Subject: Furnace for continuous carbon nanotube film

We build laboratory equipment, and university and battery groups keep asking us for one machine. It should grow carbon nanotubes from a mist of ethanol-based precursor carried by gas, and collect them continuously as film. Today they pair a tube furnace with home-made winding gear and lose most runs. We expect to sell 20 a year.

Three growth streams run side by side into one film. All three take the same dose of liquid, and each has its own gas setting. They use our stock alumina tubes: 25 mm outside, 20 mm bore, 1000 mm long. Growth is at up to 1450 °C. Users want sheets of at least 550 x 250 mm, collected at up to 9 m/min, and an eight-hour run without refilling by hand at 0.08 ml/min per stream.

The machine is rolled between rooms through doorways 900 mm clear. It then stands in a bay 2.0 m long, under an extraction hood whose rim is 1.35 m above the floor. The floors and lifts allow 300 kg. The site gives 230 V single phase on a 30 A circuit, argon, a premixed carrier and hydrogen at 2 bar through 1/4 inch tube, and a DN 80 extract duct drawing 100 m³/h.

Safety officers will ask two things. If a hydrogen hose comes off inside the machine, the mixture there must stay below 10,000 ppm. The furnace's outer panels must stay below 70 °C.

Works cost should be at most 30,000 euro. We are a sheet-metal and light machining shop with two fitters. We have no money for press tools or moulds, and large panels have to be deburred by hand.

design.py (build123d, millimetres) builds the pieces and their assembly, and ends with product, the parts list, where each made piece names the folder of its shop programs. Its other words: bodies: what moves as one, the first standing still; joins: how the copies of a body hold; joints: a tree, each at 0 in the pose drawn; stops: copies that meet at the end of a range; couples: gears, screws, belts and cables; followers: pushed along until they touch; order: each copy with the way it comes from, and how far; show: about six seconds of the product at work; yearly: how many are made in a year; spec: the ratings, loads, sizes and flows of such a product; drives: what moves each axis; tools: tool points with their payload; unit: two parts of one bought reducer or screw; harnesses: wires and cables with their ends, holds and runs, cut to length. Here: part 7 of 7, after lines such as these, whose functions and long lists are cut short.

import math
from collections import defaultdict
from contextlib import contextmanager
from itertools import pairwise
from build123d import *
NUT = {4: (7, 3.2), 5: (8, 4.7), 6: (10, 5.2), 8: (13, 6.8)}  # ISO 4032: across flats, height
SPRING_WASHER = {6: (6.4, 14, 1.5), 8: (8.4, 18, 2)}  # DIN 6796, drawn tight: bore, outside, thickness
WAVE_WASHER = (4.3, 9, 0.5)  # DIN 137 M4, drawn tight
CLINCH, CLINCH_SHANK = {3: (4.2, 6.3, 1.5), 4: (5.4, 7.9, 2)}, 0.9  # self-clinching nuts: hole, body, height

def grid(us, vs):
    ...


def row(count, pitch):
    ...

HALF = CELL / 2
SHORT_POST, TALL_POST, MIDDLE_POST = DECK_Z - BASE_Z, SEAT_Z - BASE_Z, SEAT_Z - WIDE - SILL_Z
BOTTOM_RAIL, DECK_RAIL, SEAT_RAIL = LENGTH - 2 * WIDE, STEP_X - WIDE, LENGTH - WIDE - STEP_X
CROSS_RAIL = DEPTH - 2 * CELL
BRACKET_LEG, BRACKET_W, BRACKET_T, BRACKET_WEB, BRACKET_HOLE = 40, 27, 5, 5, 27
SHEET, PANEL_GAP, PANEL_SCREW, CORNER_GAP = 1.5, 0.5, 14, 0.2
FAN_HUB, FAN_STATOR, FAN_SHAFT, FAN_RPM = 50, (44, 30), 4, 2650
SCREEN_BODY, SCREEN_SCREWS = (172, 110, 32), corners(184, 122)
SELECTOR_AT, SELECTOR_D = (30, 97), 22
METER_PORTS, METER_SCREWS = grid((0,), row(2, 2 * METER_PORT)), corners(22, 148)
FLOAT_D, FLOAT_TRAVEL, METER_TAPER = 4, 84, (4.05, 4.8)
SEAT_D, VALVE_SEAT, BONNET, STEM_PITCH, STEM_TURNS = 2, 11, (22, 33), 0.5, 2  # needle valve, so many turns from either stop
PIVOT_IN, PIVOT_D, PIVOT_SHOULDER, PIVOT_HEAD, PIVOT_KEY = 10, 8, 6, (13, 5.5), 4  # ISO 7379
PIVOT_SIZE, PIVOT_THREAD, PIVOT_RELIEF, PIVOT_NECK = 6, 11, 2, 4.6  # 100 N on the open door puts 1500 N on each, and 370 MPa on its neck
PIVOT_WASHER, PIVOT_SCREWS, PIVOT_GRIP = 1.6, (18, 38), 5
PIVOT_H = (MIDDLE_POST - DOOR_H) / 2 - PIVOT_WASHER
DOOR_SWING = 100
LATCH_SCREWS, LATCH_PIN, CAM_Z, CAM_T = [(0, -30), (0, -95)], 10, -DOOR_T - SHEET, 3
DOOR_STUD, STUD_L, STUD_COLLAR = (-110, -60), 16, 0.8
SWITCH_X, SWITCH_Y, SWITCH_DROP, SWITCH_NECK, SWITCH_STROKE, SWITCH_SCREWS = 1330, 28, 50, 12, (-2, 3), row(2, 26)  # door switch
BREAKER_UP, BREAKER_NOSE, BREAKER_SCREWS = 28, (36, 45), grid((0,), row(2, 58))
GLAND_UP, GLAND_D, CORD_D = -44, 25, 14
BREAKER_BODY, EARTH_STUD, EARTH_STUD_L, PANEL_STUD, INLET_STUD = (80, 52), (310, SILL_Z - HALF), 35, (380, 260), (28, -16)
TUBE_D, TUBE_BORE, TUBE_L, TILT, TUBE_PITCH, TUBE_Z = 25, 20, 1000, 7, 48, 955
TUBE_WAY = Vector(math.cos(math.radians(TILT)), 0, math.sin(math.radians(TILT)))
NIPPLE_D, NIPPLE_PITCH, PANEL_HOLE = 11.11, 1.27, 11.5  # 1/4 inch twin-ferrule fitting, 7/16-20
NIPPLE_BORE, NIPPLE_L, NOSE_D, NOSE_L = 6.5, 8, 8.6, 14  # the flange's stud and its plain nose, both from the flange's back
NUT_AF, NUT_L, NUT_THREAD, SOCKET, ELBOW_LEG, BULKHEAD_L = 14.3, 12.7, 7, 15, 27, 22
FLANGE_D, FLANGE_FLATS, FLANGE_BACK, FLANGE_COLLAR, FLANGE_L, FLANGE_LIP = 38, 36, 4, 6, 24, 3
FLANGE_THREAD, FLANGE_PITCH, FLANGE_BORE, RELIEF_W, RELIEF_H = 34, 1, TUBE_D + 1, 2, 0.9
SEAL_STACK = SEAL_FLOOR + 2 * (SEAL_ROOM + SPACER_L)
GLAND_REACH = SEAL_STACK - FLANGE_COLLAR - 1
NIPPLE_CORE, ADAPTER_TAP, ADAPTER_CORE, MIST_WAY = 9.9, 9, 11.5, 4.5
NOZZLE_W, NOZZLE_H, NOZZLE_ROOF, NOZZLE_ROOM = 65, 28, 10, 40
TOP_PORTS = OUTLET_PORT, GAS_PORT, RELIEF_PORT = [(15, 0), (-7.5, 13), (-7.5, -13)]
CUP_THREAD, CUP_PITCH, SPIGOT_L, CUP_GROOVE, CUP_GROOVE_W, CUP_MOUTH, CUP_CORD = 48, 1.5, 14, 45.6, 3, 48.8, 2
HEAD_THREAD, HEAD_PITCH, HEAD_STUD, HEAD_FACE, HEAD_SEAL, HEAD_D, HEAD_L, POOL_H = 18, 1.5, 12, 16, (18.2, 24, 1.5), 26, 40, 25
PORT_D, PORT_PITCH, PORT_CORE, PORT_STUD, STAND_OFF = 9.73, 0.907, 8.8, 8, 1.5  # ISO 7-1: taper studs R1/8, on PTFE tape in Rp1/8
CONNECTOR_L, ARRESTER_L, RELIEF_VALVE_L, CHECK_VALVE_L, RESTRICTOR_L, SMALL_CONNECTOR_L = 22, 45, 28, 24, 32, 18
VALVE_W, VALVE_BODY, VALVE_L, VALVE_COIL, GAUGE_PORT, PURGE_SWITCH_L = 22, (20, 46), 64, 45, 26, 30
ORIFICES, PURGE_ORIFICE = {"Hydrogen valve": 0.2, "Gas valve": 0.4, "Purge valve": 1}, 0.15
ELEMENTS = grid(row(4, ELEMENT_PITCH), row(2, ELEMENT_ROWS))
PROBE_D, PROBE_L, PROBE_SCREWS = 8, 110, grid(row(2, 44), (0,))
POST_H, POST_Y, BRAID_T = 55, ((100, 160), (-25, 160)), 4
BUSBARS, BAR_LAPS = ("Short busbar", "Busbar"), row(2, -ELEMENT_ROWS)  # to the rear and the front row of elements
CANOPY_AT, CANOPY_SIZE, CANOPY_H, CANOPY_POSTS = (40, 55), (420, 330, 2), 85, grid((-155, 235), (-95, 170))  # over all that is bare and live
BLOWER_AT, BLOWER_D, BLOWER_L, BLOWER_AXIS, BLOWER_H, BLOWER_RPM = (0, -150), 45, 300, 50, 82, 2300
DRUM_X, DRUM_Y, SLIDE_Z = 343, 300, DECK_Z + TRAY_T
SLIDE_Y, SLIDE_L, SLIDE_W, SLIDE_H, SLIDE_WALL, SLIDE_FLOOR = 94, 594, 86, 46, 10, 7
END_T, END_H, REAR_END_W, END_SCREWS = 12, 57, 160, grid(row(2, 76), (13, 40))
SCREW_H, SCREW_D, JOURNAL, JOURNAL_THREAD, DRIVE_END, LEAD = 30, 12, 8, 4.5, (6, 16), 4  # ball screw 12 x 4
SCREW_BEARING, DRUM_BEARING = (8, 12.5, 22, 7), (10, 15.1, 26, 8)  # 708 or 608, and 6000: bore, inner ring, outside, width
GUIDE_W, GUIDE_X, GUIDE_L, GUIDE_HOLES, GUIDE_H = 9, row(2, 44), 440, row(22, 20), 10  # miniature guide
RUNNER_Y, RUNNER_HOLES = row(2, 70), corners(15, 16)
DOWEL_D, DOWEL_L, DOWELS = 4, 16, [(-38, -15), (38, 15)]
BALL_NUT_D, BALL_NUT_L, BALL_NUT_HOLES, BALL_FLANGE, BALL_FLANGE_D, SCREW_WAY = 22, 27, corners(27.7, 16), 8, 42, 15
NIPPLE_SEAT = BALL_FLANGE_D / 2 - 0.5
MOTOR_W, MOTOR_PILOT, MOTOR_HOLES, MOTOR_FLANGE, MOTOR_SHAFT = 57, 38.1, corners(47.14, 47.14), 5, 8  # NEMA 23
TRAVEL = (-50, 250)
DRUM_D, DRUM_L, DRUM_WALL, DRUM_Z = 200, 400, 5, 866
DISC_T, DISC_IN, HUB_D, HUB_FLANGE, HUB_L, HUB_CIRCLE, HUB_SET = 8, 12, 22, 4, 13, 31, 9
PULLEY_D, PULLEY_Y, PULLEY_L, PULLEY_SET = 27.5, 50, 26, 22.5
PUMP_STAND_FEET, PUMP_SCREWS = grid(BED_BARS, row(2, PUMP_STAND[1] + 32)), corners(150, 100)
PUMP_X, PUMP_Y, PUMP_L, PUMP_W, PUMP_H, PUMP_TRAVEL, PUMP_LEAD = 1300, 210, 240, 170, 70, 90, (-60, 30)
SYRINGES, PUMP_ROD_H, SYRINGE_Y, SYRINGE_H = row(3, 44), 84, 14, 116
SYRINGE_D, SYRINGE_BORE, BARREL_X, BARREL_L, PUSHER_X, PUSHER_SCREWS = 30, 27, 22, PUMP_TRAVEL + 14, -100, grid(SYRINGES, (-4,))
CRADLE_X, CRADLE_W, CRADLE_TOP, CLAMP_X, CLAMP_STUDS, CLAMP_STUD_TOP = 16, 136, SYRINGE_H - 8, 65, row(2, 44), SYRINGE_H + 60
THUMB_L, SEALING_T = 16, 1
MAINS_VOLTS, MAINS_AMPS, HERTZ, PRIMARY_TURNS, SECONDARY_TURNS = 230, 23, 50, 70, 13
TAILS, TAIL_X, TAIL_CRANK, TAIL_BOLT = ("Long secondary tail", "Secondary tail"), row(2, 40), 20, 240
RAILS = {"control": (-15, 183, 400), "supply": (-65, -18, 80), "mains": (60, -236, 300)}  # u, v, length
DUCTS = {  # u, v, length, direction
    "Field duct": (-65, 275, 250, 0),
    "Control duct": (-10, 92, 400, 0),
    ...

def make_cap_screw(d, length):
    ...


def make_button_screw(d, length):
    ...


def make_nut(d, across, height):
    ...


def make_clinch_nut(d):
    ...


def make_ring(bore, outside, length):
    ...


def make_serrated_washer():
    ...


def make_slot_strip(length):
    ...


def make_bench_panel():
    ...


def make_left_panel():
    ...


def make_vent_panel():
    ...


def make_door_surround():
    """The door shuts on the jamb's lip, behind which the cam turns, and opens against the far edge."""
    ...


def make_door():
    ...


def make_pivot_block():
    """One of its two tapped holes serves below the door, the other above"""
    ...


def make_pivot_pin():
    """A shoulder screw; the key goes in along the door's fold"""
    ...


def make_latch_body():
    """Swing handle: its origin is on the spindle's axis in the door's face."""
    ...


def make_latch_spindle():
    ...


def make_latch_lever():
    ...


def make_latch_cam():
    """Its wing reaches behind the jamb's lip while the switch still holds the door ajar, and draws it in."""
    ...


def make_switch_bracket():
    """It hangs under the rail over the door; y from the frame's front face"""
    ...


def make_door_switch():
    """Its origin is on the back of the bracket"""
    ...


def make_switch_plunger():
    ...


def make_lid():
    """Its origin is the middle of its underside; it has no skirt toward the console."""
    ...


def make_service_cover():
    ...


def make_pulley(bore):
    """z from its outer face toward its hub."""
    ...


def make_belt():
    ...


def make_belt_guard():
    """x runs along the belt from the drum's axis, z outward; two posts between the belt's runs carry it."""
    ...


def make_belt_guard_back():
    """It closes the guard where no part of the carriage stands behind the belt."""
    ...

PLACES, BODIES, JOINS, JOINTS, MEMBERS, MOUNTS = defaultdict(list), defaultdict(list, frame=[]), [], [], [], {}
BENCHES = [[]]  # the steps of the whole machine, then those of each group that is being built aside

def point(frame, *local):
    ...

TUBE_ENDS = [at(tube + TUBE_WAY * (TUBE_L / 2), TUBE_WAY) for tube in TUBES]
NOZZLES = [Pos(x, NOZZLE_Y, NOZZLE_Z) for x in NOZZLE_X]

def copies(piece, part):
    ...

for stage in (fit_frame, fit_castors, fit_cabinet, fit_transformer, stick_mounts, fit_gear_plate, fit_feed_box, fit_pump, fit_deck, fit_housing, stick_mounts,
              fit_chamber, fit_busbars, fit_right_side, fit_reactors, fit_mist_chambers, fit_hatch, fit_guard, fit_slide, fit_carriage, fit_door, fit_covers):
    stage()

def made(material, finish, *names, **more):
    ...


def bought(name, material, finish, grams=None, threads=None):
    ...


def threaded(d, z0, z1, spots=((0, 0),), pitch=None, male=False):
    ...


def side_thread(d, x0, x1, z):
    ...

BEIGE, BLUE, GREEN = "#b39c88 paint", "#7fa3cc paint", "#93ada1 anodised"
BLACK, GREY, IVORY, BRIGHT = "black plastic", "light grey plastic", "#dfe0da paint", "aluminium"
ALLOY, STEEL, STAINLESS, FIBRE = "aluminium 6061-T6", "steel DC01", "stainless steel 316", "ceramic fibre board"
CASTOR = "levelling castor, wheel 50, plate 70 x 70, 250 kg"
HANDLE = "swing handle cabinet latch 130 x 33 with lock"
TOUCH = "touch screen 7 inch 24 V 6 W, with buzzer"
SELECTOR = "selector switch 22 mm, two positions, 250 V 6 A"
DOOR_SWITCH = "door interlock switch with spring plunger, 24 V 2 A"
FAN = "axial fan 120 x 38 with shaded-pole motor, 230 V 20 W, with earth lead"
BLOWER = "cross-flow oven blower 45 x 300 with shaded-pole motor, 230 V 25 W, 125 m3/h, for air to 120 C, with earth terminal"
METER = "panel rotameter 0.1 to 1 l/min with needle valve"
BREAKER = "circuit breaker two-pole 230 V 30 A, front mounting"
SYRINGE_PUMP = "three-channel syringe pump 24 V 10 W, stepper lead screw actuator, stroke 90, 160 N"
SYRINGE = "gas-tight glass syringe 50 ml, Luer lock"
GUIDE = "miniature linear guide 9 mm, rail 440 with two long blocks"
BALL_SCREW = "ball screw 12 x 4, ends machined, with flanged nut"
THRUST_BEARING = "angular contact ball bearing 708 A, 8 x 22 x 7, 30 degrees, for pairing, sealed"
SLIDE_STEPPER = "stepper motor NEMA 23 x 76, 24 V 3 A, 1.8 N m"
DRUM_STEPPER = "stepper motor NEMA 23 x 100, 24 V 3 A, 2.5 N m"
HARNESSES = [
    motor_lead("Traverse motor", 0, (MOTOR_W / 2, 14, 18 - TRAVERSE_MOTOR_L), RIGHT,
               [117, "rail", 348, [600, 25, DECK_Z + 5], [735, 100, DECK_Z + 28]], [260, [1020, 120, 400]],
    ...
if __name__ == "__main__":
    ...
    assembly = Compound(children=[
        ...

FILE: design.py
        *copies("Drum pulley", make_pulley(DRUM_BEARING[0])),  # Drum pulley
        *copies("Motor pulley", make_pulley(MOTOR_SHAFT)),  # Motor pulley
        *copies("Belt", make_belt()),  # Belt
        *copies("Belt guard", make_belt_guard()),  # Belt guard
        *copies("Belt guard back", make_belt_guard_back()),  # Belt guard back
        *copies("Pivot block", make_pivot_block()),  # Pivot block
        *copies("Pivot washer", make_ring(PIVOT_D + 0.4, 2 * PIVOT_D, PIVOT_WASHER)),  # Pivot washer
        *copies("Door surround", make_door_surround()),  # Door surround
        *copies("Door", make_door()),  # Door
        *copies("Latch body", make_latch_body()),  # Latch body
        *copies("Latch spindle", make_latch_spindle()),  # Latch spindle
        *copies("Latch lever", make_latch_lever()),  # Latch lever
        *copies("Pivot pin", make_pivot_pin()),  # Pivot pin
        *copies("Latch cam", make_latch_cam()),  # Latch cam
        *copies("Switch bracket", make_switch_bracket()),  # Switch bracket
        *copies("Door switch", make_door_switch()),  # Door switch
        *copies("Switch plunger", make_switch_plunger()),  # Switch plunger
        *copies("Switch nut", make_nut(SWITCH_NECK, 14, 3)),  # Switch nut
        *copies("Bench panel", make_bench_panel()),  # Bench panel
        *copies("Left panel", make_left_panel()),  # Left panel
        *copies("Vent panel", make_vent_panel()),  # Vent panel
        *copies("Service cover", make_service_cover()),  # Service cover
        *copies("Lid", make_lid()),  # Lid
        *copies("Button screw M3x6", make_button_screw(3, 6)),  # Button screw M3x6
        *copies("Button screw M4x6", make_button_screw(4, 6)),  # Button screw M4x6
        *copies("Button screw M4x8", make_button_screw(4, 8)),  # Button screw M4x8
        *copies("Button screw M4x10", make_button_screw(4, 10)),  # Button screw M4x10
        *copies("Button screw M4x12", make_button_screw(4, 12)),  # Button screw M4x12
        *copies("Button screw M4x30", make_button_screw(4, 30)),  # Button screw M4x30
        *copies("Button screw M5x16", make_button_screw(5, 16)),  # Button screw M5x16
        *copies("Button screw M5x8", make_button_screw(5, 8)),  # Button screw M5x8
        *copies("Button screw M6x10", make_button_screw(6, 10)),  # Button screw M6x10
        *copies("Button screw M6x8", make_button_screw(6, 8)),  # Button screw M6x8
        *copies("Cap screw M3x20", make_cap_screw(3, 20)),  # Cap screw M3x20
        *copies("Cap screw M3x35", make_cap_screw(3, 35)),  # Cap screw M3x35
        *copies("Cap screw M3x8", make_cap_screw(3, 8)),  # Cap screw M3x8
        *copies("Cap screw M4x12", make_cap_screw(4, 12)),  # Cap screw M4x12
        *copies("Cap screw M4x16", make_cap_screw(4, 16)),  # Cap screw M4x16
        *copies("Cap screw M4x45", make_cap_screw(4, 45)),  # Cap screw M4x45
        *copies("Cap screw M4x50", make_cap_screw(4, 50)),  # Cap screw M4x50
        *copies("Cap screw M5x12", make_cap_screw(5, 12)),  # Cap screw M5x12
        *copies("Cap screw M6x12", make_cap_screw(6, 12)),  # Cap screw M6x12
        *copies("Cap screw M6x14", make_cap_screw(6, 14)),  # Cap screw M6x14
        *copies("Cap screw M6x16", make_cap_screw(6, 16)),  # Cap screw M6x16
        *copies("Cap screw M8x20", make_cap_screw(8, 20)),  # Cap screw M8x20
        *copies("Cap screw M8x170", make_cap_screw(8, 170)),  # Cap screw M8x170
        *copies("Nut M4", make_nut(4, *NUT[4])),  # Nut M4
        *copies("Clinch nut M3", make_clinch_nut(3)),  # Clinch nut M3
        *copies("Clinch nut M4", make_clinch_nut(4)),  # Clinch nut M4
        *copies("Wave washer", make_ring(*WAVE_WASHER)),  # Wave washer
        *copies("Nut M5", make_nut(5, *NUT[5])),  # Nut M5
        *copies("Nut M6", make_nut(6, *NUT[6])),  # Nut M6
        *copies("Nut M8", make_nut(8, *NUT[8])),  # Nut M8
        *copies("Serrated washer", make_serrated_washer()),  # Serrated washer
        *copies("Spring washer M6", make_ring(*SPRING_WASHER[6])),  # Spring washer M6
        *copies("Spring washer M8", make_ring(*SPRING_WASHER[8])),  # Spring washer M8
        *copies("Slot strip 1380", make_slot_strip(BOTTOM_RAIL)),  # Slot strip 1380
        *copies("Slot strip 530", make_slot_strip(MIDDLE_POST)),  # Slot strip 530
        *copies("Slot strip 580", make_slot_strip(SHORT_POST)),  # Slot strip 580
        *copies("Slot strip 590", make_slot_strip(SEAT_RAIL)),  # Slot strip 590
        *copies("Slot strip 650", make_slot_strip(TALL_POST)),  # Slot strip 650
        *copies("Slot strip 740", make_slot_strip(CROSS_RAIL)),  # Slot strip 740
        *copies("Slot strip 790", make_slot_strip(DECK_RAIL)),  # Slot strip 790
    ])

product = {
    "name": "Continuous carbon nanotube mist CVD furnace",
    "yearly": 20,
    "pieces": {
        **made("aluminium 6063-T6", GREEN, "Short post", "Tall post", "Middle post", "Bottom rail", "Deck rail", "Furnace rail", "Cross rail", "Cross bar", "Tray bar"),
        **made(ALLOY, GREEN, "Foot plate", "Drum stand", "Motor plate", "Bearing holder", "Belt guard"),
        **made(STEEL, BEIGE, "Bench panel", "Left panel", "Right panel", "Vent panel", "Partition", "Front strip", "Deck strip", "Deck plate", "Rear deck"),
        **made(STEEL, BEIGE, "Inlet plate", "Door surround", "Door"),
        **made(STEEL, BEIGE, "Bench floor", "Cabinet floor", "Housing floor", "Housing front", "Housing left", "Housing right", "Housing back", "Service cover"),
        **made(STEEL, BLUE, "Lid"),
        **made("galvanised steel DX51D", "zinc steel", "Heat shield", "Gear plate", "Pump stand", "Switch bracket", "Hose bracket", "Core strap", "Belt guard back"),
        **made("copper ETP", "nickel", *BUSBARS),
        **made("copper ETP", "tin", *TAILS),
        **made("copper winding", "copper", "Primary winding", "Secondary winding"),
        **made("insulation winding", "#d9c9a0 plastic", "Coil former", "Coil barrier"),
        **made("electrical steel M400-50A", "dark grey paint", "Core", "Core yoke"),
        **made("G10 laminate", "#b9c48a plastic", "Busbar guide", "Tail guide", "Coil cheek"),
        **made("mica sheet", "#9a9488", "Terminal canopy"),
        **made("stainless steel 304", "stainless steel", "Tray", "Feed box", "Drip tray", "Can fence", "Exhaust duct", "Slide cover", "Drum shaft", "Inlet guard", "Inlet guard floor"),
        **made(STEEL, "grey paint", "Casing", "Casing outlet end", "Casing inlet end", "Casing lid"),
        **made("mild steel S235", "grey paint", "Casing bearer"),
        **made("mild steel S235", "zinc steel", "Limit flag", "Core angle"),
        **made(FIBRE, "white", "Backing floor", "Backing side", "Backing outlet end", "Backing inlet end", "Backing roof"),  # class 1430
        **made(FIBRE, "white", "Lining floor", "Lining side", "Lining outlet end", "Lining inlet end", "Lining roof", "Element plug"),  # polycrystalline alumina, class 1800
        **made("ceramic Al2O3", "white", "Element holder"),
        **made("ceramic Al2O3", "#f1e2cf", "Injector"),
        **made(STAINLESS, "stainless steel", "Seal spacer", "Long riser", "Short riser", "Feed pipe", "Upper mist stub", "Long mist stub", "Mist stub"),
        **made(STAINLESS, "stainless steel", "Mist nozzle", threads=threaded(CUP_THREAD, -NOZZLE_H - SPIGOT_L, -NOZZLE_H - CUP_GROOVE_W, pitch=CUP_PITCH, male=True)),
        **made(STAINLESS, "stainless steel", "Mist cup", threads=threaded(CUP_THREAD, -CUP_GROOVE_W, -SPIGOT_L - 2 * CUP_PITCH, pitch=CUP_PITCH)),
        **made(STAINLESS, "stainless steel", "Flange body", threads=threaded(FLANGE_THREAD, -FLANGE_L, -FLANGE_COLLAR - RELIEF_W, pitch=FLANGE_PITCH, male=True)
               + threaded(NIPPLE_D, FLANGE_BACK + NIPPLE_L, FLANGE_BACK + RELIEF_W, pitch=NIPPLE_PITCH, male=True)),
        **made(STAINLESS, "stainless steel", "Injector adapter", threads=threaded(NIPPLE_D, 0, ADAPTER_TAP, pitch=NIPPLE_PITCH)),
        **made(STAINLESS, "stainless steel", "Flange nut", threads=threaded(FLANGE_THREAD, GLAND_REACH, RELIEF_W, pitch=FLANGE_PITCH)),
        **made("PC", "clear", "Guard back", "Guard side", "Guard top", "Hatch"),
        **made("acrylic", "clear", "Drum", "Drum disc"),
        **made("aluminium 6063-T6", "black anodised", "Slide body"),
        **made(ALLOY, "black anodised", "Slide rear end", "Motor mount"),
        **made(ALLOY, BRIGHT, "Slide front end", "Saddle", "End stop", "Sensor rail", "Carriage base", "Carriage side", "Drum hub", "Gas block"),
        **made(ALLOY, BRIGHT, "Pivot block", threads=threaded(PIVOT_SIZE, PIVOT_H, 0, grid((0,), row(2, 2 * (HALF - PIVOT_IN))))),
        **{name: {"bought": "ISO4762 " + name.split()[-1]} for name in PLACES if name.startswith("Cap screw")},
        **{name: {"bought": "ISO7380 " + name.split()[-1], "finish": "stainless steel"} for name in PLACES if name.startswith("Button screw")},
        **{name: bought(f"cover strip for slot 8, {name.split()[-1]} long", "PVC", BLACK) for name in PLACES if name.startswith("Slot strip")},
        "Set screw": {"bought": "ISO4026 M4x5"},
        **{f"Nut M{d}": {"bought": f"ISO4032 M{d}", "finish": "stainless steel" if d < 5 else "zinc steel"} for d in NUT},
        "Serrated washer": bought("serrated lock washer DIN 6798 A 6.4", "spring steel", "zinc steel"),
        **{f"Spring washer M{d}": bought(f"conical spring washer DIN 6796 M{d}", "spring steel", "zinc steel") for d in SPRING_WASHER},
        **{f"Ring terminal M{d}": bought(f"crimp ring terminal DIN 46234, 2.5 to 6 mm2, hole M{d}", "copper ETP", "tin") for d in (5, 6)},
        "Sealing washer": bought("PTFE washer 4.3 x 12 x 1", "PTFE", "white plastic"),
        "Eye bolt": bought("eye bolt DIN 580 M6", "cold-heading steel C10C", "zinc steel", threads=threaded(6, 0, -13, male=True)),
        "Cable lug": bought("tubular crimp lug 50 mm2, hole M8", "copper ETP", "tin"),
        "Earth stud": {"bought": f"ISO4026 M6x{EARTH_STUD_L}"},
        **{f"Clinch nut M{d}": {"bought": f"CLINCH M{d}"} for d in CLINCH},
        "Wave washer": {"bought": "DIN137 M4", "finish": "stainless steel"},

        "Clinch stud": {"bought": "STUD M5x10"},
        "Dowel pin": {"bought": f"ISO2338 {DOWEL_D}x{DOWEL_L}"},
        "Screw lock nut": {"bought": "ISO4035 M8x1"},
        "Pivot washer": {"bought": f"NYLON M{PIVOT_D}"},
        **{name: {"bought": f"ORING {size}", "material": "rubber FKM"}
           for name, size in (("O-ring", "24.5x3"), ("Mouth O-ring", "9x1.5"), ("Injector O-ring", "6x1.5"), ("Cup O-ring", "45x2"))},
        "Screw bearing inner ring": {"bought": "BEARING 608"},
        "Screw bearing outer ring": {"bought": "BEARING 608"},
        "Drum bearing inner ring": {"bought": "BEARING 6000"},
        "Drum bearing outer ring": {"bought": "BEARING 6000"},
        **{f"Thrust bearing {ring} ring": bought(THRUST_BEARING, "bearing steel 100Cr6", "steel") for ring in ("inner", "outer")},
        "Pivot pin": bought("shoulder screw ISO 7379 8 x 6, M6, class 12.9", "alloy steel 42CrMo4", "blackened steel", threads=threaded(PIVOT_SIZE, -PIVOT_RELIEF, -PIVOT_THREAD, male=True)),
        "Thumb screw": bought(f"knurled thumb screw DIN 464 M4 x {THUMB_L}", "stainless steel 303", "stainless steel", threads=threaded(4, 0, -THUMB_L, male=True)),
        "Knurled nut": {"bought": "DIN466 M4", "finish": "stainless steel"},
        "Bolt bush": bought("insulating flanged bush for M8, 10 x 12, flange 18 x 2", "G10 laminate", "#b9c48a plastic"),
        "Canopy post": bought(f"hexagon spacer M5 x {CANOPY_H}", "stainless steel 303", "stainless steel", threads=threaded(5, 0, 11) + threaded(5, CANOPY_H, CANOPY_H - 11)),
        "T-nut": bought("ribbed T-nut M6 for slot 8", "mild steel S235", "zinc steel", threads=threaded(6, -1, -8)),
        "Corner bracket": bought("corner bracket 40 for slot 8, with M5 panel threads", "aluminium A380", BRIGHT,
                                 threads=threaded(5, BRACKET_W / 2, BRACKET_W / 2 - BRACKET_WEB, [(PANEL_SCREW, PANEL_SCREW)])),
        "Grommet": bought("rubber grommet for two cables of 6.5, hole 20", "rubber EPDM", "black rubber"),
        "Small grommet": bought("silicone grommet, bore 6.5, hole 12, sheet 1.5", "silicone", "black rubber"),
        "Large grommet": bought("rubber grommet, bore 10.5, hole 20, sheet 1.5", "rubber EPDM", "black rubber"),
        "Floor grommet": bought("rubber grommet, bore 6.5, hole 12, sheet 3", "rubber EPDM", "black rubber"),
        "Tie mount": bought("self-adhesive tie mount 19 x 19", "PA6", "white plastic"),
        "Tie saddle": bought("stainless tie saddle for a screw M3", "stainless steel 304", "stainless steel"),
        "Steel clip": bought("stainless P-clip 6", "stainless steel 304", "stainless steel"),
        "Welded earth stud": bought("weld stud ISO 13918 PT M5 x 16", "mild steel S235", "copper", threads=threaded(5, STUD_COLLAR, STUD_L, male=True)),
        "Door switch": bought(DOOR_SWITCH, "PBT-GF30", BLACK, 45, threaded(SWITCH_NECK, 0, 16, pitch=1, male=True)),
        "Switch plunger": bought(DOOR_SWITCH, "stainless steel 303", "stainless steel", 10),
        "Switch nut": bought("panel nut M12 x 1", "brass C360", "nickel", threads=threaded(SWITCH_NECK, 0, 3, pitch=1)),
        "Castor plate": bought(CASTOR, "mild steel S235", "zinc steel", 180),
        "Castor body": bought(CASTOR, "aluminium A380", IVORY, 300),
        "Castor wheel": bought(CASTOR, "PA6", BLACK, 55),
        "Castor pad": bought(CASTOR, "PA6", BLACK, 90),
        "Castor thumbwheel": bought(CASTOR, "PA6", "#6b2f28 plastic", 25),
        "Latch body": bought(HANDLE, "zinc", "chrome", 110, threaded(4, 0, 5.5, LATCH_SCREWS)),
        "Latch spindle": bought(HANDLE, "zinc", "chrome", 30, threaded(5, CAM_Z - CAM_T + 0.2, CAM_Z + 8)),
        "Latch lever": bought(HANDLE, "zinc", "chrome", 60),
        "Latch cam": bought("latch cam 52, square 8", "mild steel S235", "zinc steel"),
        "Touch panel": bought(TOUCH, "ABS", "#b4b2ad plastic", 480, threaded(3, 0, 5.5, SCREEN_SCREWS)),
        "Touch glass": bought(TOUCH, "PET", "#4d5866 plastic", 10),
        "Display": bought(TOUCH, "PET", "#dff3fb plastic", 60),
        "Selector body": bought(SELECTOR, "PA6", BLACK, 15, threaded(SELECTOR_D, 0, -18, pitch=1, male=True)),
        "Selector knob": bought(SELECTOR, "PA6", BLACK, 6),
        "Selector contacts": bought("gas-tight encapsulated contact block, two poles, 250 V 6 A, with ring nut M22", "PA6", GREY, 35, threaded(SELECTOR_D, 0, -18, pitch=1)),
        "Flowmeter frame": bought(METER, STAINLESS, "stainless steel", 220,
                                  threaded(NIPPLE_D, 0, -BULKHEAD_L, METER_PORTS, NIPPLE_PITCH, True) + threaded(5, *BONNET, METER_PORTS[:1], STEM_PITCH)),
        "Flowmeter glass": bought(METER, "glass", "clear", 50),
        "Flowmeter float": bought(METER, "acetal (POM)", BLACK),
        "Flowmeter knob": bought(METER, STAINLESS, "chrome", 18, threaded(5, BONNET[0] - 1, BONNET[1] + 2, pitch=STEM_PITCH, male=True)),
        "Flowmeter nut": bought("panel nut 7/16-20", STAINLESS, "stainless steel", threads=threaded(NIPPLE_D, 0, 5, pitch=NIPPLE_PITCH)),
        "Hose nut": bought("nut for hose or ceramic tube 1/4 inch, with PTFE ferrules", STAINLESS, "stainless steel", threads=threaded(NIPPLE_D, 0, NUT_THREAD, pitch=NIPPLE_PITCH)),
        "Fan guard": bought("wire finger guard 120", "mild steel S235", "chrome"),
        "Fan": bought(FAN, "aluminium A380", "black paint", 420),
        "Fan rotor": bought(FAN, "PBT-GF30", BLACK, 130),
        "Blower": bought(BLOWER, "galvanised steel DX51D", "zinc steel", 1100),
        "Blower rotor": bought(BLOWER, "aluminium 5052-H32", BRIGHT, 70),
        "Thermostat": bought("hermetically sealed bimetal disc thermostat 250 V 10 A, closes at 45 C", "bakelite", BLACK, 6),
        "Overheat thermostat": bought("bimetal disc thermostat 250 V 10 A, opens at 80 C", "bakelite", BLACK, 6),
        "Exhaust switch": bought("differential pressure switch 24 V 3 A, closes at 20 Pa, neck M12 x 1", "PC-ABS V0", GREY, 70, threaded(SWITCH_NECK, 0, -12, pitch=1, male=True)),
        "Gas detector": bought("flammable gas sensor 24 V 2 W, its output drops at 200 ppm of hydrogen, neck M12 x 1", "PC-ABS V0", GREY, 80,
                               threaded(SWITCH_NECK, 0, -12, pitch=1, male=True)),
        "Console detector": bought("flammable gas sensor 24 V 2 W, potted, to 85 C, its output drops at 200 ppm of hydrogen", "PBT-GF30", BLACK, 60),
        "Heating element": bought("molybdenum disilicide U heating element 6/12, 5.1 V 630 W", "ceramic SiC", "dark grey", 265),
        "Element strap": bought("braided strap 200 A with a C-clamp at each end, 40 apart", "aluminium 1350", BRIGHT, 30),
        "Bridge strap": bought("braided strap 200 A with a C-clamp at each end, 124 apart", "aluminium 1350", BRIGHT, 50),
        **{name: bought(f"braided strap 200 A, C-clamp and lug {name.split()[-1]} apart", "aluminium 1350", BRIGHT) for name in PLACES if name.startswith("Lead strap")},
        "Insulating post": bought(f"steatite standoff 20 x {POST_H} with M5 inserts", "ceramic steatite", "white", 38, threaded(5, 0, 11) + threaded(5, POST_H, POST_H - 11)),
        "Thermocouple": bought(f"thermocouple type B, duplex, alumina sheath {PROBE_D} x {PROBE_L}", "ceramic Al2O3", "white", 90),
        "Reactor tube": bought("alumina tube 25 x 20 x 1000, one end ground to h9", "ceramic Al2O3", "#f1e2cf"),
        "Tube nut": bought("tube fitting nut 1/4 inch with ferrules", STAINLESS, "stainless steel", threads=threaded(NIPPLE_D, 0, NUT_THREAD, pitch=NIPPLE_PITCH)),
        "Elbow": bought("twin-ferrule union elbow 1/4 inch", STAINLESS, "stainless steel"),
        "Bulkhead union": bought("twin-ferrule bulkhead union 1/4 inch, bored through", STAINLESS, "stainless steel",
                                 threads=threaded(NIPPLE_D, 0, -BULKHEAD_L, pitch=NIPPLE_PITCH, male=True)),
        "Bulkhead nut": bought("bulkhead lock nut 7/16-20", STAINLESS, "stainless steel", threads=threaded(NIPPLE_D, 0, 4.5, pitch=NIPPLE_PITCH)),
        **{name: bought(f"{kind}, R1/8", STAINLESS, "stainless steel", threads=threaded(PORT_D, 0, -PORT_STUD, pitch=PORT_PITCH, male=True)) for name, kind in (
            ("Gas connector", "twin-ferrule connector 1/4 inch"),
            ("Purge connector", "twin-ferrule connector 1/8 inch"),
            ("Liquid connector", "twin-ferrule connector 1/16 inch"),
            ("Port plug", "taper plug DIN 906"),
            ("Check valve", "check valve, opens at 0.02 bar, tube stub 1/4 inch"),
            ("Flame arrester", "sintered flame arrester for hydrogen with non-return valve, 1/4 inch"),
            ("Purge restrictor", f"restrictor {PURGE_ORIFICE} with non-return valve, 1/8 inch"),
            ("Relief valve", "relief valve, opens at 0.15 bar, 10 l/min at 0.2 bar"),
        )},
        "Head seal": bought("PTFE sealing ring 18 x 24 x 1.5", "PTFE", "white plastic"),
        "Mist head": bought("ultrasonic mist head 2.4 MHz with potted driver and level probe, 24 V 10 W, to 1 ml/min, M18 x 1.5, plug M8 with 3 pins", STAINLESS, "stainless steel", 110,
                            threaded(HEAD_THREAD, 0, -HEAD_STUD, pitch=HEAD_PITCH, male=True)),
        **{name: bought(f"solenoid valve, normally closed, encapsulated coil 24 V 3 W, orifice {ORIFICES[name]}, tube ends 1/4 inch", STAINLESS, "stainless steel", 150)
           for name in ("Hydrogen valve", "Gas valve")},
        "Purge valve": bought("solenoid valve, normally open, encapsulated coil 24 V 3 W, tube ends 1/4 inch, gauge port M5", STAINLESS, "stainless steel", 150,
                              side_thread(5, -VALVE_W / 2, -4, GAUGE_PORT)),
        "Purge switch": bought("sealed pressure switch 24 V 0.5 A, closes at 1.5 bar, M5 with its seal", STAINLESS, "stainless steel", 25, threaded(5, 0, -5, male=True)),
        "Luer union": bought("PEEK dual check valve, female Luer lock, inlet 1/8 and outlet 1/16 inch, opens at 0.1 bar", "PEEK", "#c9b79a plastic"),
        "Stock can": bought("solvent can 1 l with vented cap and three dip tubes 1/8 inch", STAINLESS, "stainless steel", 650),
        "Guide rail": bought(GUIDE, "bearing steel 100Cr6", "steel", 170),
        "Guide block": bought(GUIDE, "bearing steel 100Cr6", "steel", 26, threaded(3, GUIDE_H, GUIDE_H - 3, RUNNER_HOLES)),
        "Ball screw": bought(BALL_SCREW, "steel C45", "steel", 530,
                             threaded(JOURNAL, END_T, END_T + JOURNAL_THREAD, pitch=1, male=True)
                             + threaded(JOURNAL, -SLIDE_L - END_T, -SLIDE_L - END_T - JOURNAL_THREAD, pitch=1, male=True)),
        "Ball nut": bought(BALL_SCREW, "steel C45", "steel", 120, side_thread(6, -NIPPLE_SEAT, 7 - NIPPLE_SEAT, BALL_FLANGE / 2)),
        "Grease nipple": bought("funnel grease nipple DIN 3405 M6", "mild steel S235", "zinc steel", threads=threaded(6, 0, -5.5, male=True)),
        "Buffer": bought("rubber buffer 8 x 8 with a steel stud M3", "rubber NR", "black rubber", 1.2, threaded(3, 0, -6, male=True)),
        "Cable clip": bought("nylon P-clip 3.5", "PA6", BLACK),
        "Coupling": bought("clamp coupling 20 x 25, bores 6 and 8", ALLOY, BRIGHT, 18),
        "Traverse motor": bought(SLIDE_STEPPER, "steel C45", "black paint", 1060),
        "Traverse motor shaft": bought(SLIDE_STEPPER, "steel C45", "steel", 38),
        "Drum motor": bought(DRUM_STEPPER, "steel C45", "black paint", 1400),
        "Drum motor shaft": bought(DRUM_STEPPER, "steel C45", "steel", 52),
        "Limit sensor": bought("inductive proximity switch 24 V, range 4", "PBT-GF30", BLACK, 15),
        "Drum pulley": bought("timing pulley 5M, 18 teeth, bore 10", ALLOY, BRIGHT, threads=side_thread(4, HUB_D / 2, DRUM_BEARING[0] / 2, PULLEY_SET)),
        "Motor pulley": bought("timing pulley 5M, 18 teeth, bore 8", ALLOY, BRIGHT, threads=side_thread(4, HUB_D / 2, MOTOR_SHAFT / 2, PULLEY_SET)),
        "Belt": bought("timing belt 520-5M-15", "rubber CR", "black rubber"),
        "Pump case": bought(SYRINGE_PUMP, ALLOY, "light grey paint", 3400,
                            threaded(4, 0, 8, PUMP_SCREWS) + threaded(4, CRADLE_TOP, CLAMP_STUD_TOP, [(CLAMP_X, SYRINGE_Y + y) for y in CLAMP_STUDS], male=True)),
        "Pump pusher": bought(SYRINGE_PUMP, ALLOY, "black anodised", 400, threaded(4, 0, 15, PUSHER_SCREWS)),
        "Syringe clamp": bought("barrel clamp bar for three syringes", ALLOY, "black anodised"),
        "Clamp pad": bought("self-adhesive rubber pad 120 x 20 x 3 for the clamp bar", "rubber EPDM", "black rubber"),
        "Clamp spring": bought("compression spring 0.8 x 7, free length 25, 2 N/mm", "spring steel", "steel"),
        "Syringe barrel": bought(SYRINGE, "glass", "clear", 70),
        "Syringe plunger": bought(SYRINGE, "PTFE", "white plastic", 45),
        "Primary terminals": bought("terminal block, 3 ways, 10 mm2, the earth way bonded to its foot", "PA6 V0", GREY, 70),
        "Plate spacer": bought("spacer 6.4 x 16 x 6", ALLOY, BRIGHT),
        **{f"Mounting rail {length}": bought(f"top-hat rail 35 x 7.5 x {length}", "galvanised steel DX51D", "zinc steel") for *_, length in RAILS.values()},
        **{name: bought(f"slotted wiring duct 40 x 40 x {length}", "PVC", GREY) for name, (_, _, length, _) in DUCTS.items()},
        **{f"{name} cover": bought(f"duct cover 40 x {length}", "PVC", GREY) for name, (_, _, length, _) in DUCTS.items()},
        "Controller": bought("logic controller 24 V 8 W, two pulse outputs", "PC-ABS V0", GREY, 450),
        "Temperature module": bought("thermocouple PID module 24 V 2 W, output 4 to 20 mA", "PC-ABS V0", GREY, 200),
        "Temperature limiter": bought("safety temperature limiter 24 V 3 W", "PC-ABS V0", GREY, 230),
        "Output module": bought("relay output module 24 V 2 W, eight relays on two commons, six inputs, field supply fused 3 A", "PC-ABS V0", GREY, 280),
        "Safety relay": bought("safety relay 24 V 2 W, contacts 6 A, latching, with monitored reset and signal contact", "PC-ABS V0", "#e6c619 plastic", 300),
        "Power supply": bought("power supply 230 V to 24 V 240 W", "PC-ABS V0", GREY, 600),
        "Terminal strip": bought("terminal strip, 12 ways, 6 mm2, with jumper bars", "PA6 V0", GREY, 210),
        "Earth terminals": bought("earth terminal block, 6 ways, 6 mm2, bonded to its rail", "PA6 V0", "#9ab83c plastic", 140),
        "Contactor": bought("contactor 40 A, coil 24 V, with auxiliary contact", "PA6 V0", GREY, 520),
        "Fuse holder": bought("fuse holder 14 x 51, two ways: 40 A gR, 4 A", "PA6 V0", GREY, 260),
        "Stepper driver": bought("stepper driver 24 V 4 A", ALLOY, "black paint", 280),
        "Thyristor unit": bought("thyristor power controller 230 V 40 A with enable input, soft start, current limit and heat sink", ALLOY, BRIGHT, 1600),
        "Breaker": bought(BREAKER, "PA6 V0", "white plastic", 230, threaded(3, 0, -6, BREAKER_SCREWS)),
        "Breaker toggle": bought(BREAKER, "PA6 V0", BLACK, 5),
        "Cord gland": bought("cable gland M25 x 1.5", "PA6", "white plastic", threads=threaded(GLAND_D, 0, -11, pitch=1.5, male=True)),
        "Gland nut": bought("gland lock nut M25 x 1.5", "PA6", "white plastic", threads=threaded(GLAND_D, 0, 6, pitch=1.5)),
    },
    "bodies": BODIES,
    "joins": JOINS,
    "joints": JOINTS,
    "stops": [{"joint": "door", "at": end, "between": ["Door-1", "Door surround-1"]} for end in (0, DOOR_SWING)],
    "followers": [{"joint": "door switch", "between": ["Switch plunger-1", "Door-1"], "toward": 1}],
    "couples": [
        {"follows": "traverse screw", "drive": "traverse", "ratio": 360 / LEAD, "between": ["Ball screw-1", "Ball nut-1"], "unit": True},
        {"follows": "drum motor", "drive": "drum", "between": ["Motor pulley-1", "Drum pulley-1"], "belt": "Belt-1"},
    ],
    "drives": [
        {"joint": "drum", "by": ["Drum motor-1", "Drum motor shaft-1"], "rated": 2, "peak": 2.5, "speed": 16 * 6, "brake": False},
        {"joint": "traverse", "by": ["Traverse motor-1", "Traverse motor shaft-1"], "rated": 800, "peak": 1300, "speed": 40 / 60, "brake": False},
        {"joint": "feed", "by": ["Pump case-1", "Pump pusher-1"], "rated": 160, "peak": 160, "speed": 20 / 60, "brake": False},
        *({"joint": f"fan {k}", "by": [f"Fan-{k}", f"Fan rotor-{k}"], "rated": 0.012, "peak": 0.016, "speed": FAN_RPM * 6, "brake": False} for k in (1, 2)),
        {"joint": "blower", "by": ["Blower-1", "Blower rotor-1"], "rated": 0.016, "peak": 0.02, "speed": BLOWER_RPM * 6, "brake": False},
    ],
    "tools": [{"on": "Drum-1", "at": [DRUM_X + DRUM_D / 2, DRUM_Y, DRUM_Z], "payload_kg": 0.5}],
    "harnesses": HARNESSES,
    "order": BENCHES[0],
    "show": [
        {"move": {"handle": 30, **{f"needle valve {k}": 180 for k in (1, 2, 3)}}, "seconds": 0.3},
        {"move": {"latch": 90, **{f"float {k}": 54 for k in (1, 2, 3)}}, "seconds": 0.3},
        {"move": {"door": 95}, "seconds": 0.8},
        {"move": {"drum": 720, "traverse": TRAVEL[1], "feed": PUMP_TRAVEL / 2, "fan 1": 3600, "fan 2": 3600, "blower": 3240}, "seconds": 2, "steady": True},
        {"move": {"door": 0}, "seconds": 0.7},
        {"move": {"latch": 0}, "seconds": 0.2},
        {"move": {"handle": 0}, "seconds": 0.2},
        {"move": {"drum": 1440, "traverse": 0, "feed": PUMP_TRAVEL, "fan 1": 7200, "fan 2": 7200, "blower": 6480}, "seconds": 2, "steady": True},
    ],
    "spec": {
        "size": [1775, 820, 1150],
        "grams": 272000,
        "volts": MAINS_VOLTS,
        "watts": 5200,
        "range_c": [800, 1600],
        "rpm": 16,
        "work": [{"drive": "feed", "by": "motor", "out": "feed", "travel": PUMP_TRAVEL, "newtons": 120, "rated": 160}],
        "bar": 0.2,
        "hot": {f"Heating element-{k + 1}": 1650 for k in range(len(ELEMENTS))},  # the thin legs; their terminals stay near 220
        "flows": [
            *({"of": "gas", "bar": 2, "in": point(meter, *METER_PORTS[0], 2 - BULKHEAD_L), "out": point(meter, *METER_PORTS[1], 2 - BULKHEAD_L),
               "open": {f"needle valve {k}": 360 * STEM_TURNS, f"float {k}": FLOAT_TRAVEL - 6}, "shut": {f"needle valve {k}": -360 * STEM_TURNS}}
              for k, meter in enumerate(PLACES["Flowmeter frame"], 1)),
            *({"of": "gas", "bar": 0.2, "in": point(nozzle, *GAS_PORT, ARRESTER_L - 2), "out": point(end, 0, 0, 5 - TUBE_L)}
              for nozzle, end in zip(NOZZLES, TUBE_ENDS)),
        ],
        "wetted": ["Reactor tube-1", "Injector-1", "Flange body-1", "O-ring-1", "Long riser-1", "Feed pipe-1", "Mist nozzle-1", "Mist head-1", "Gas valve-1", "Syringe barrel-1",
                   "Mist cup-1", "Cup O-ring-1", "Injector O-ring-1", "Hydrogen valve-1", "Stock can-1"],
        "meets": ["Ar", "H2", "ethanol"],
        "mates": [[f"Flange body-{k + 1}", "quick coupling 25", point(end, 0, 0, -SEAL_STACK - FLANGE_LIP), -TUBE_WAY] for k, end in enumerate(TUBE_ENDS)],
    },
}
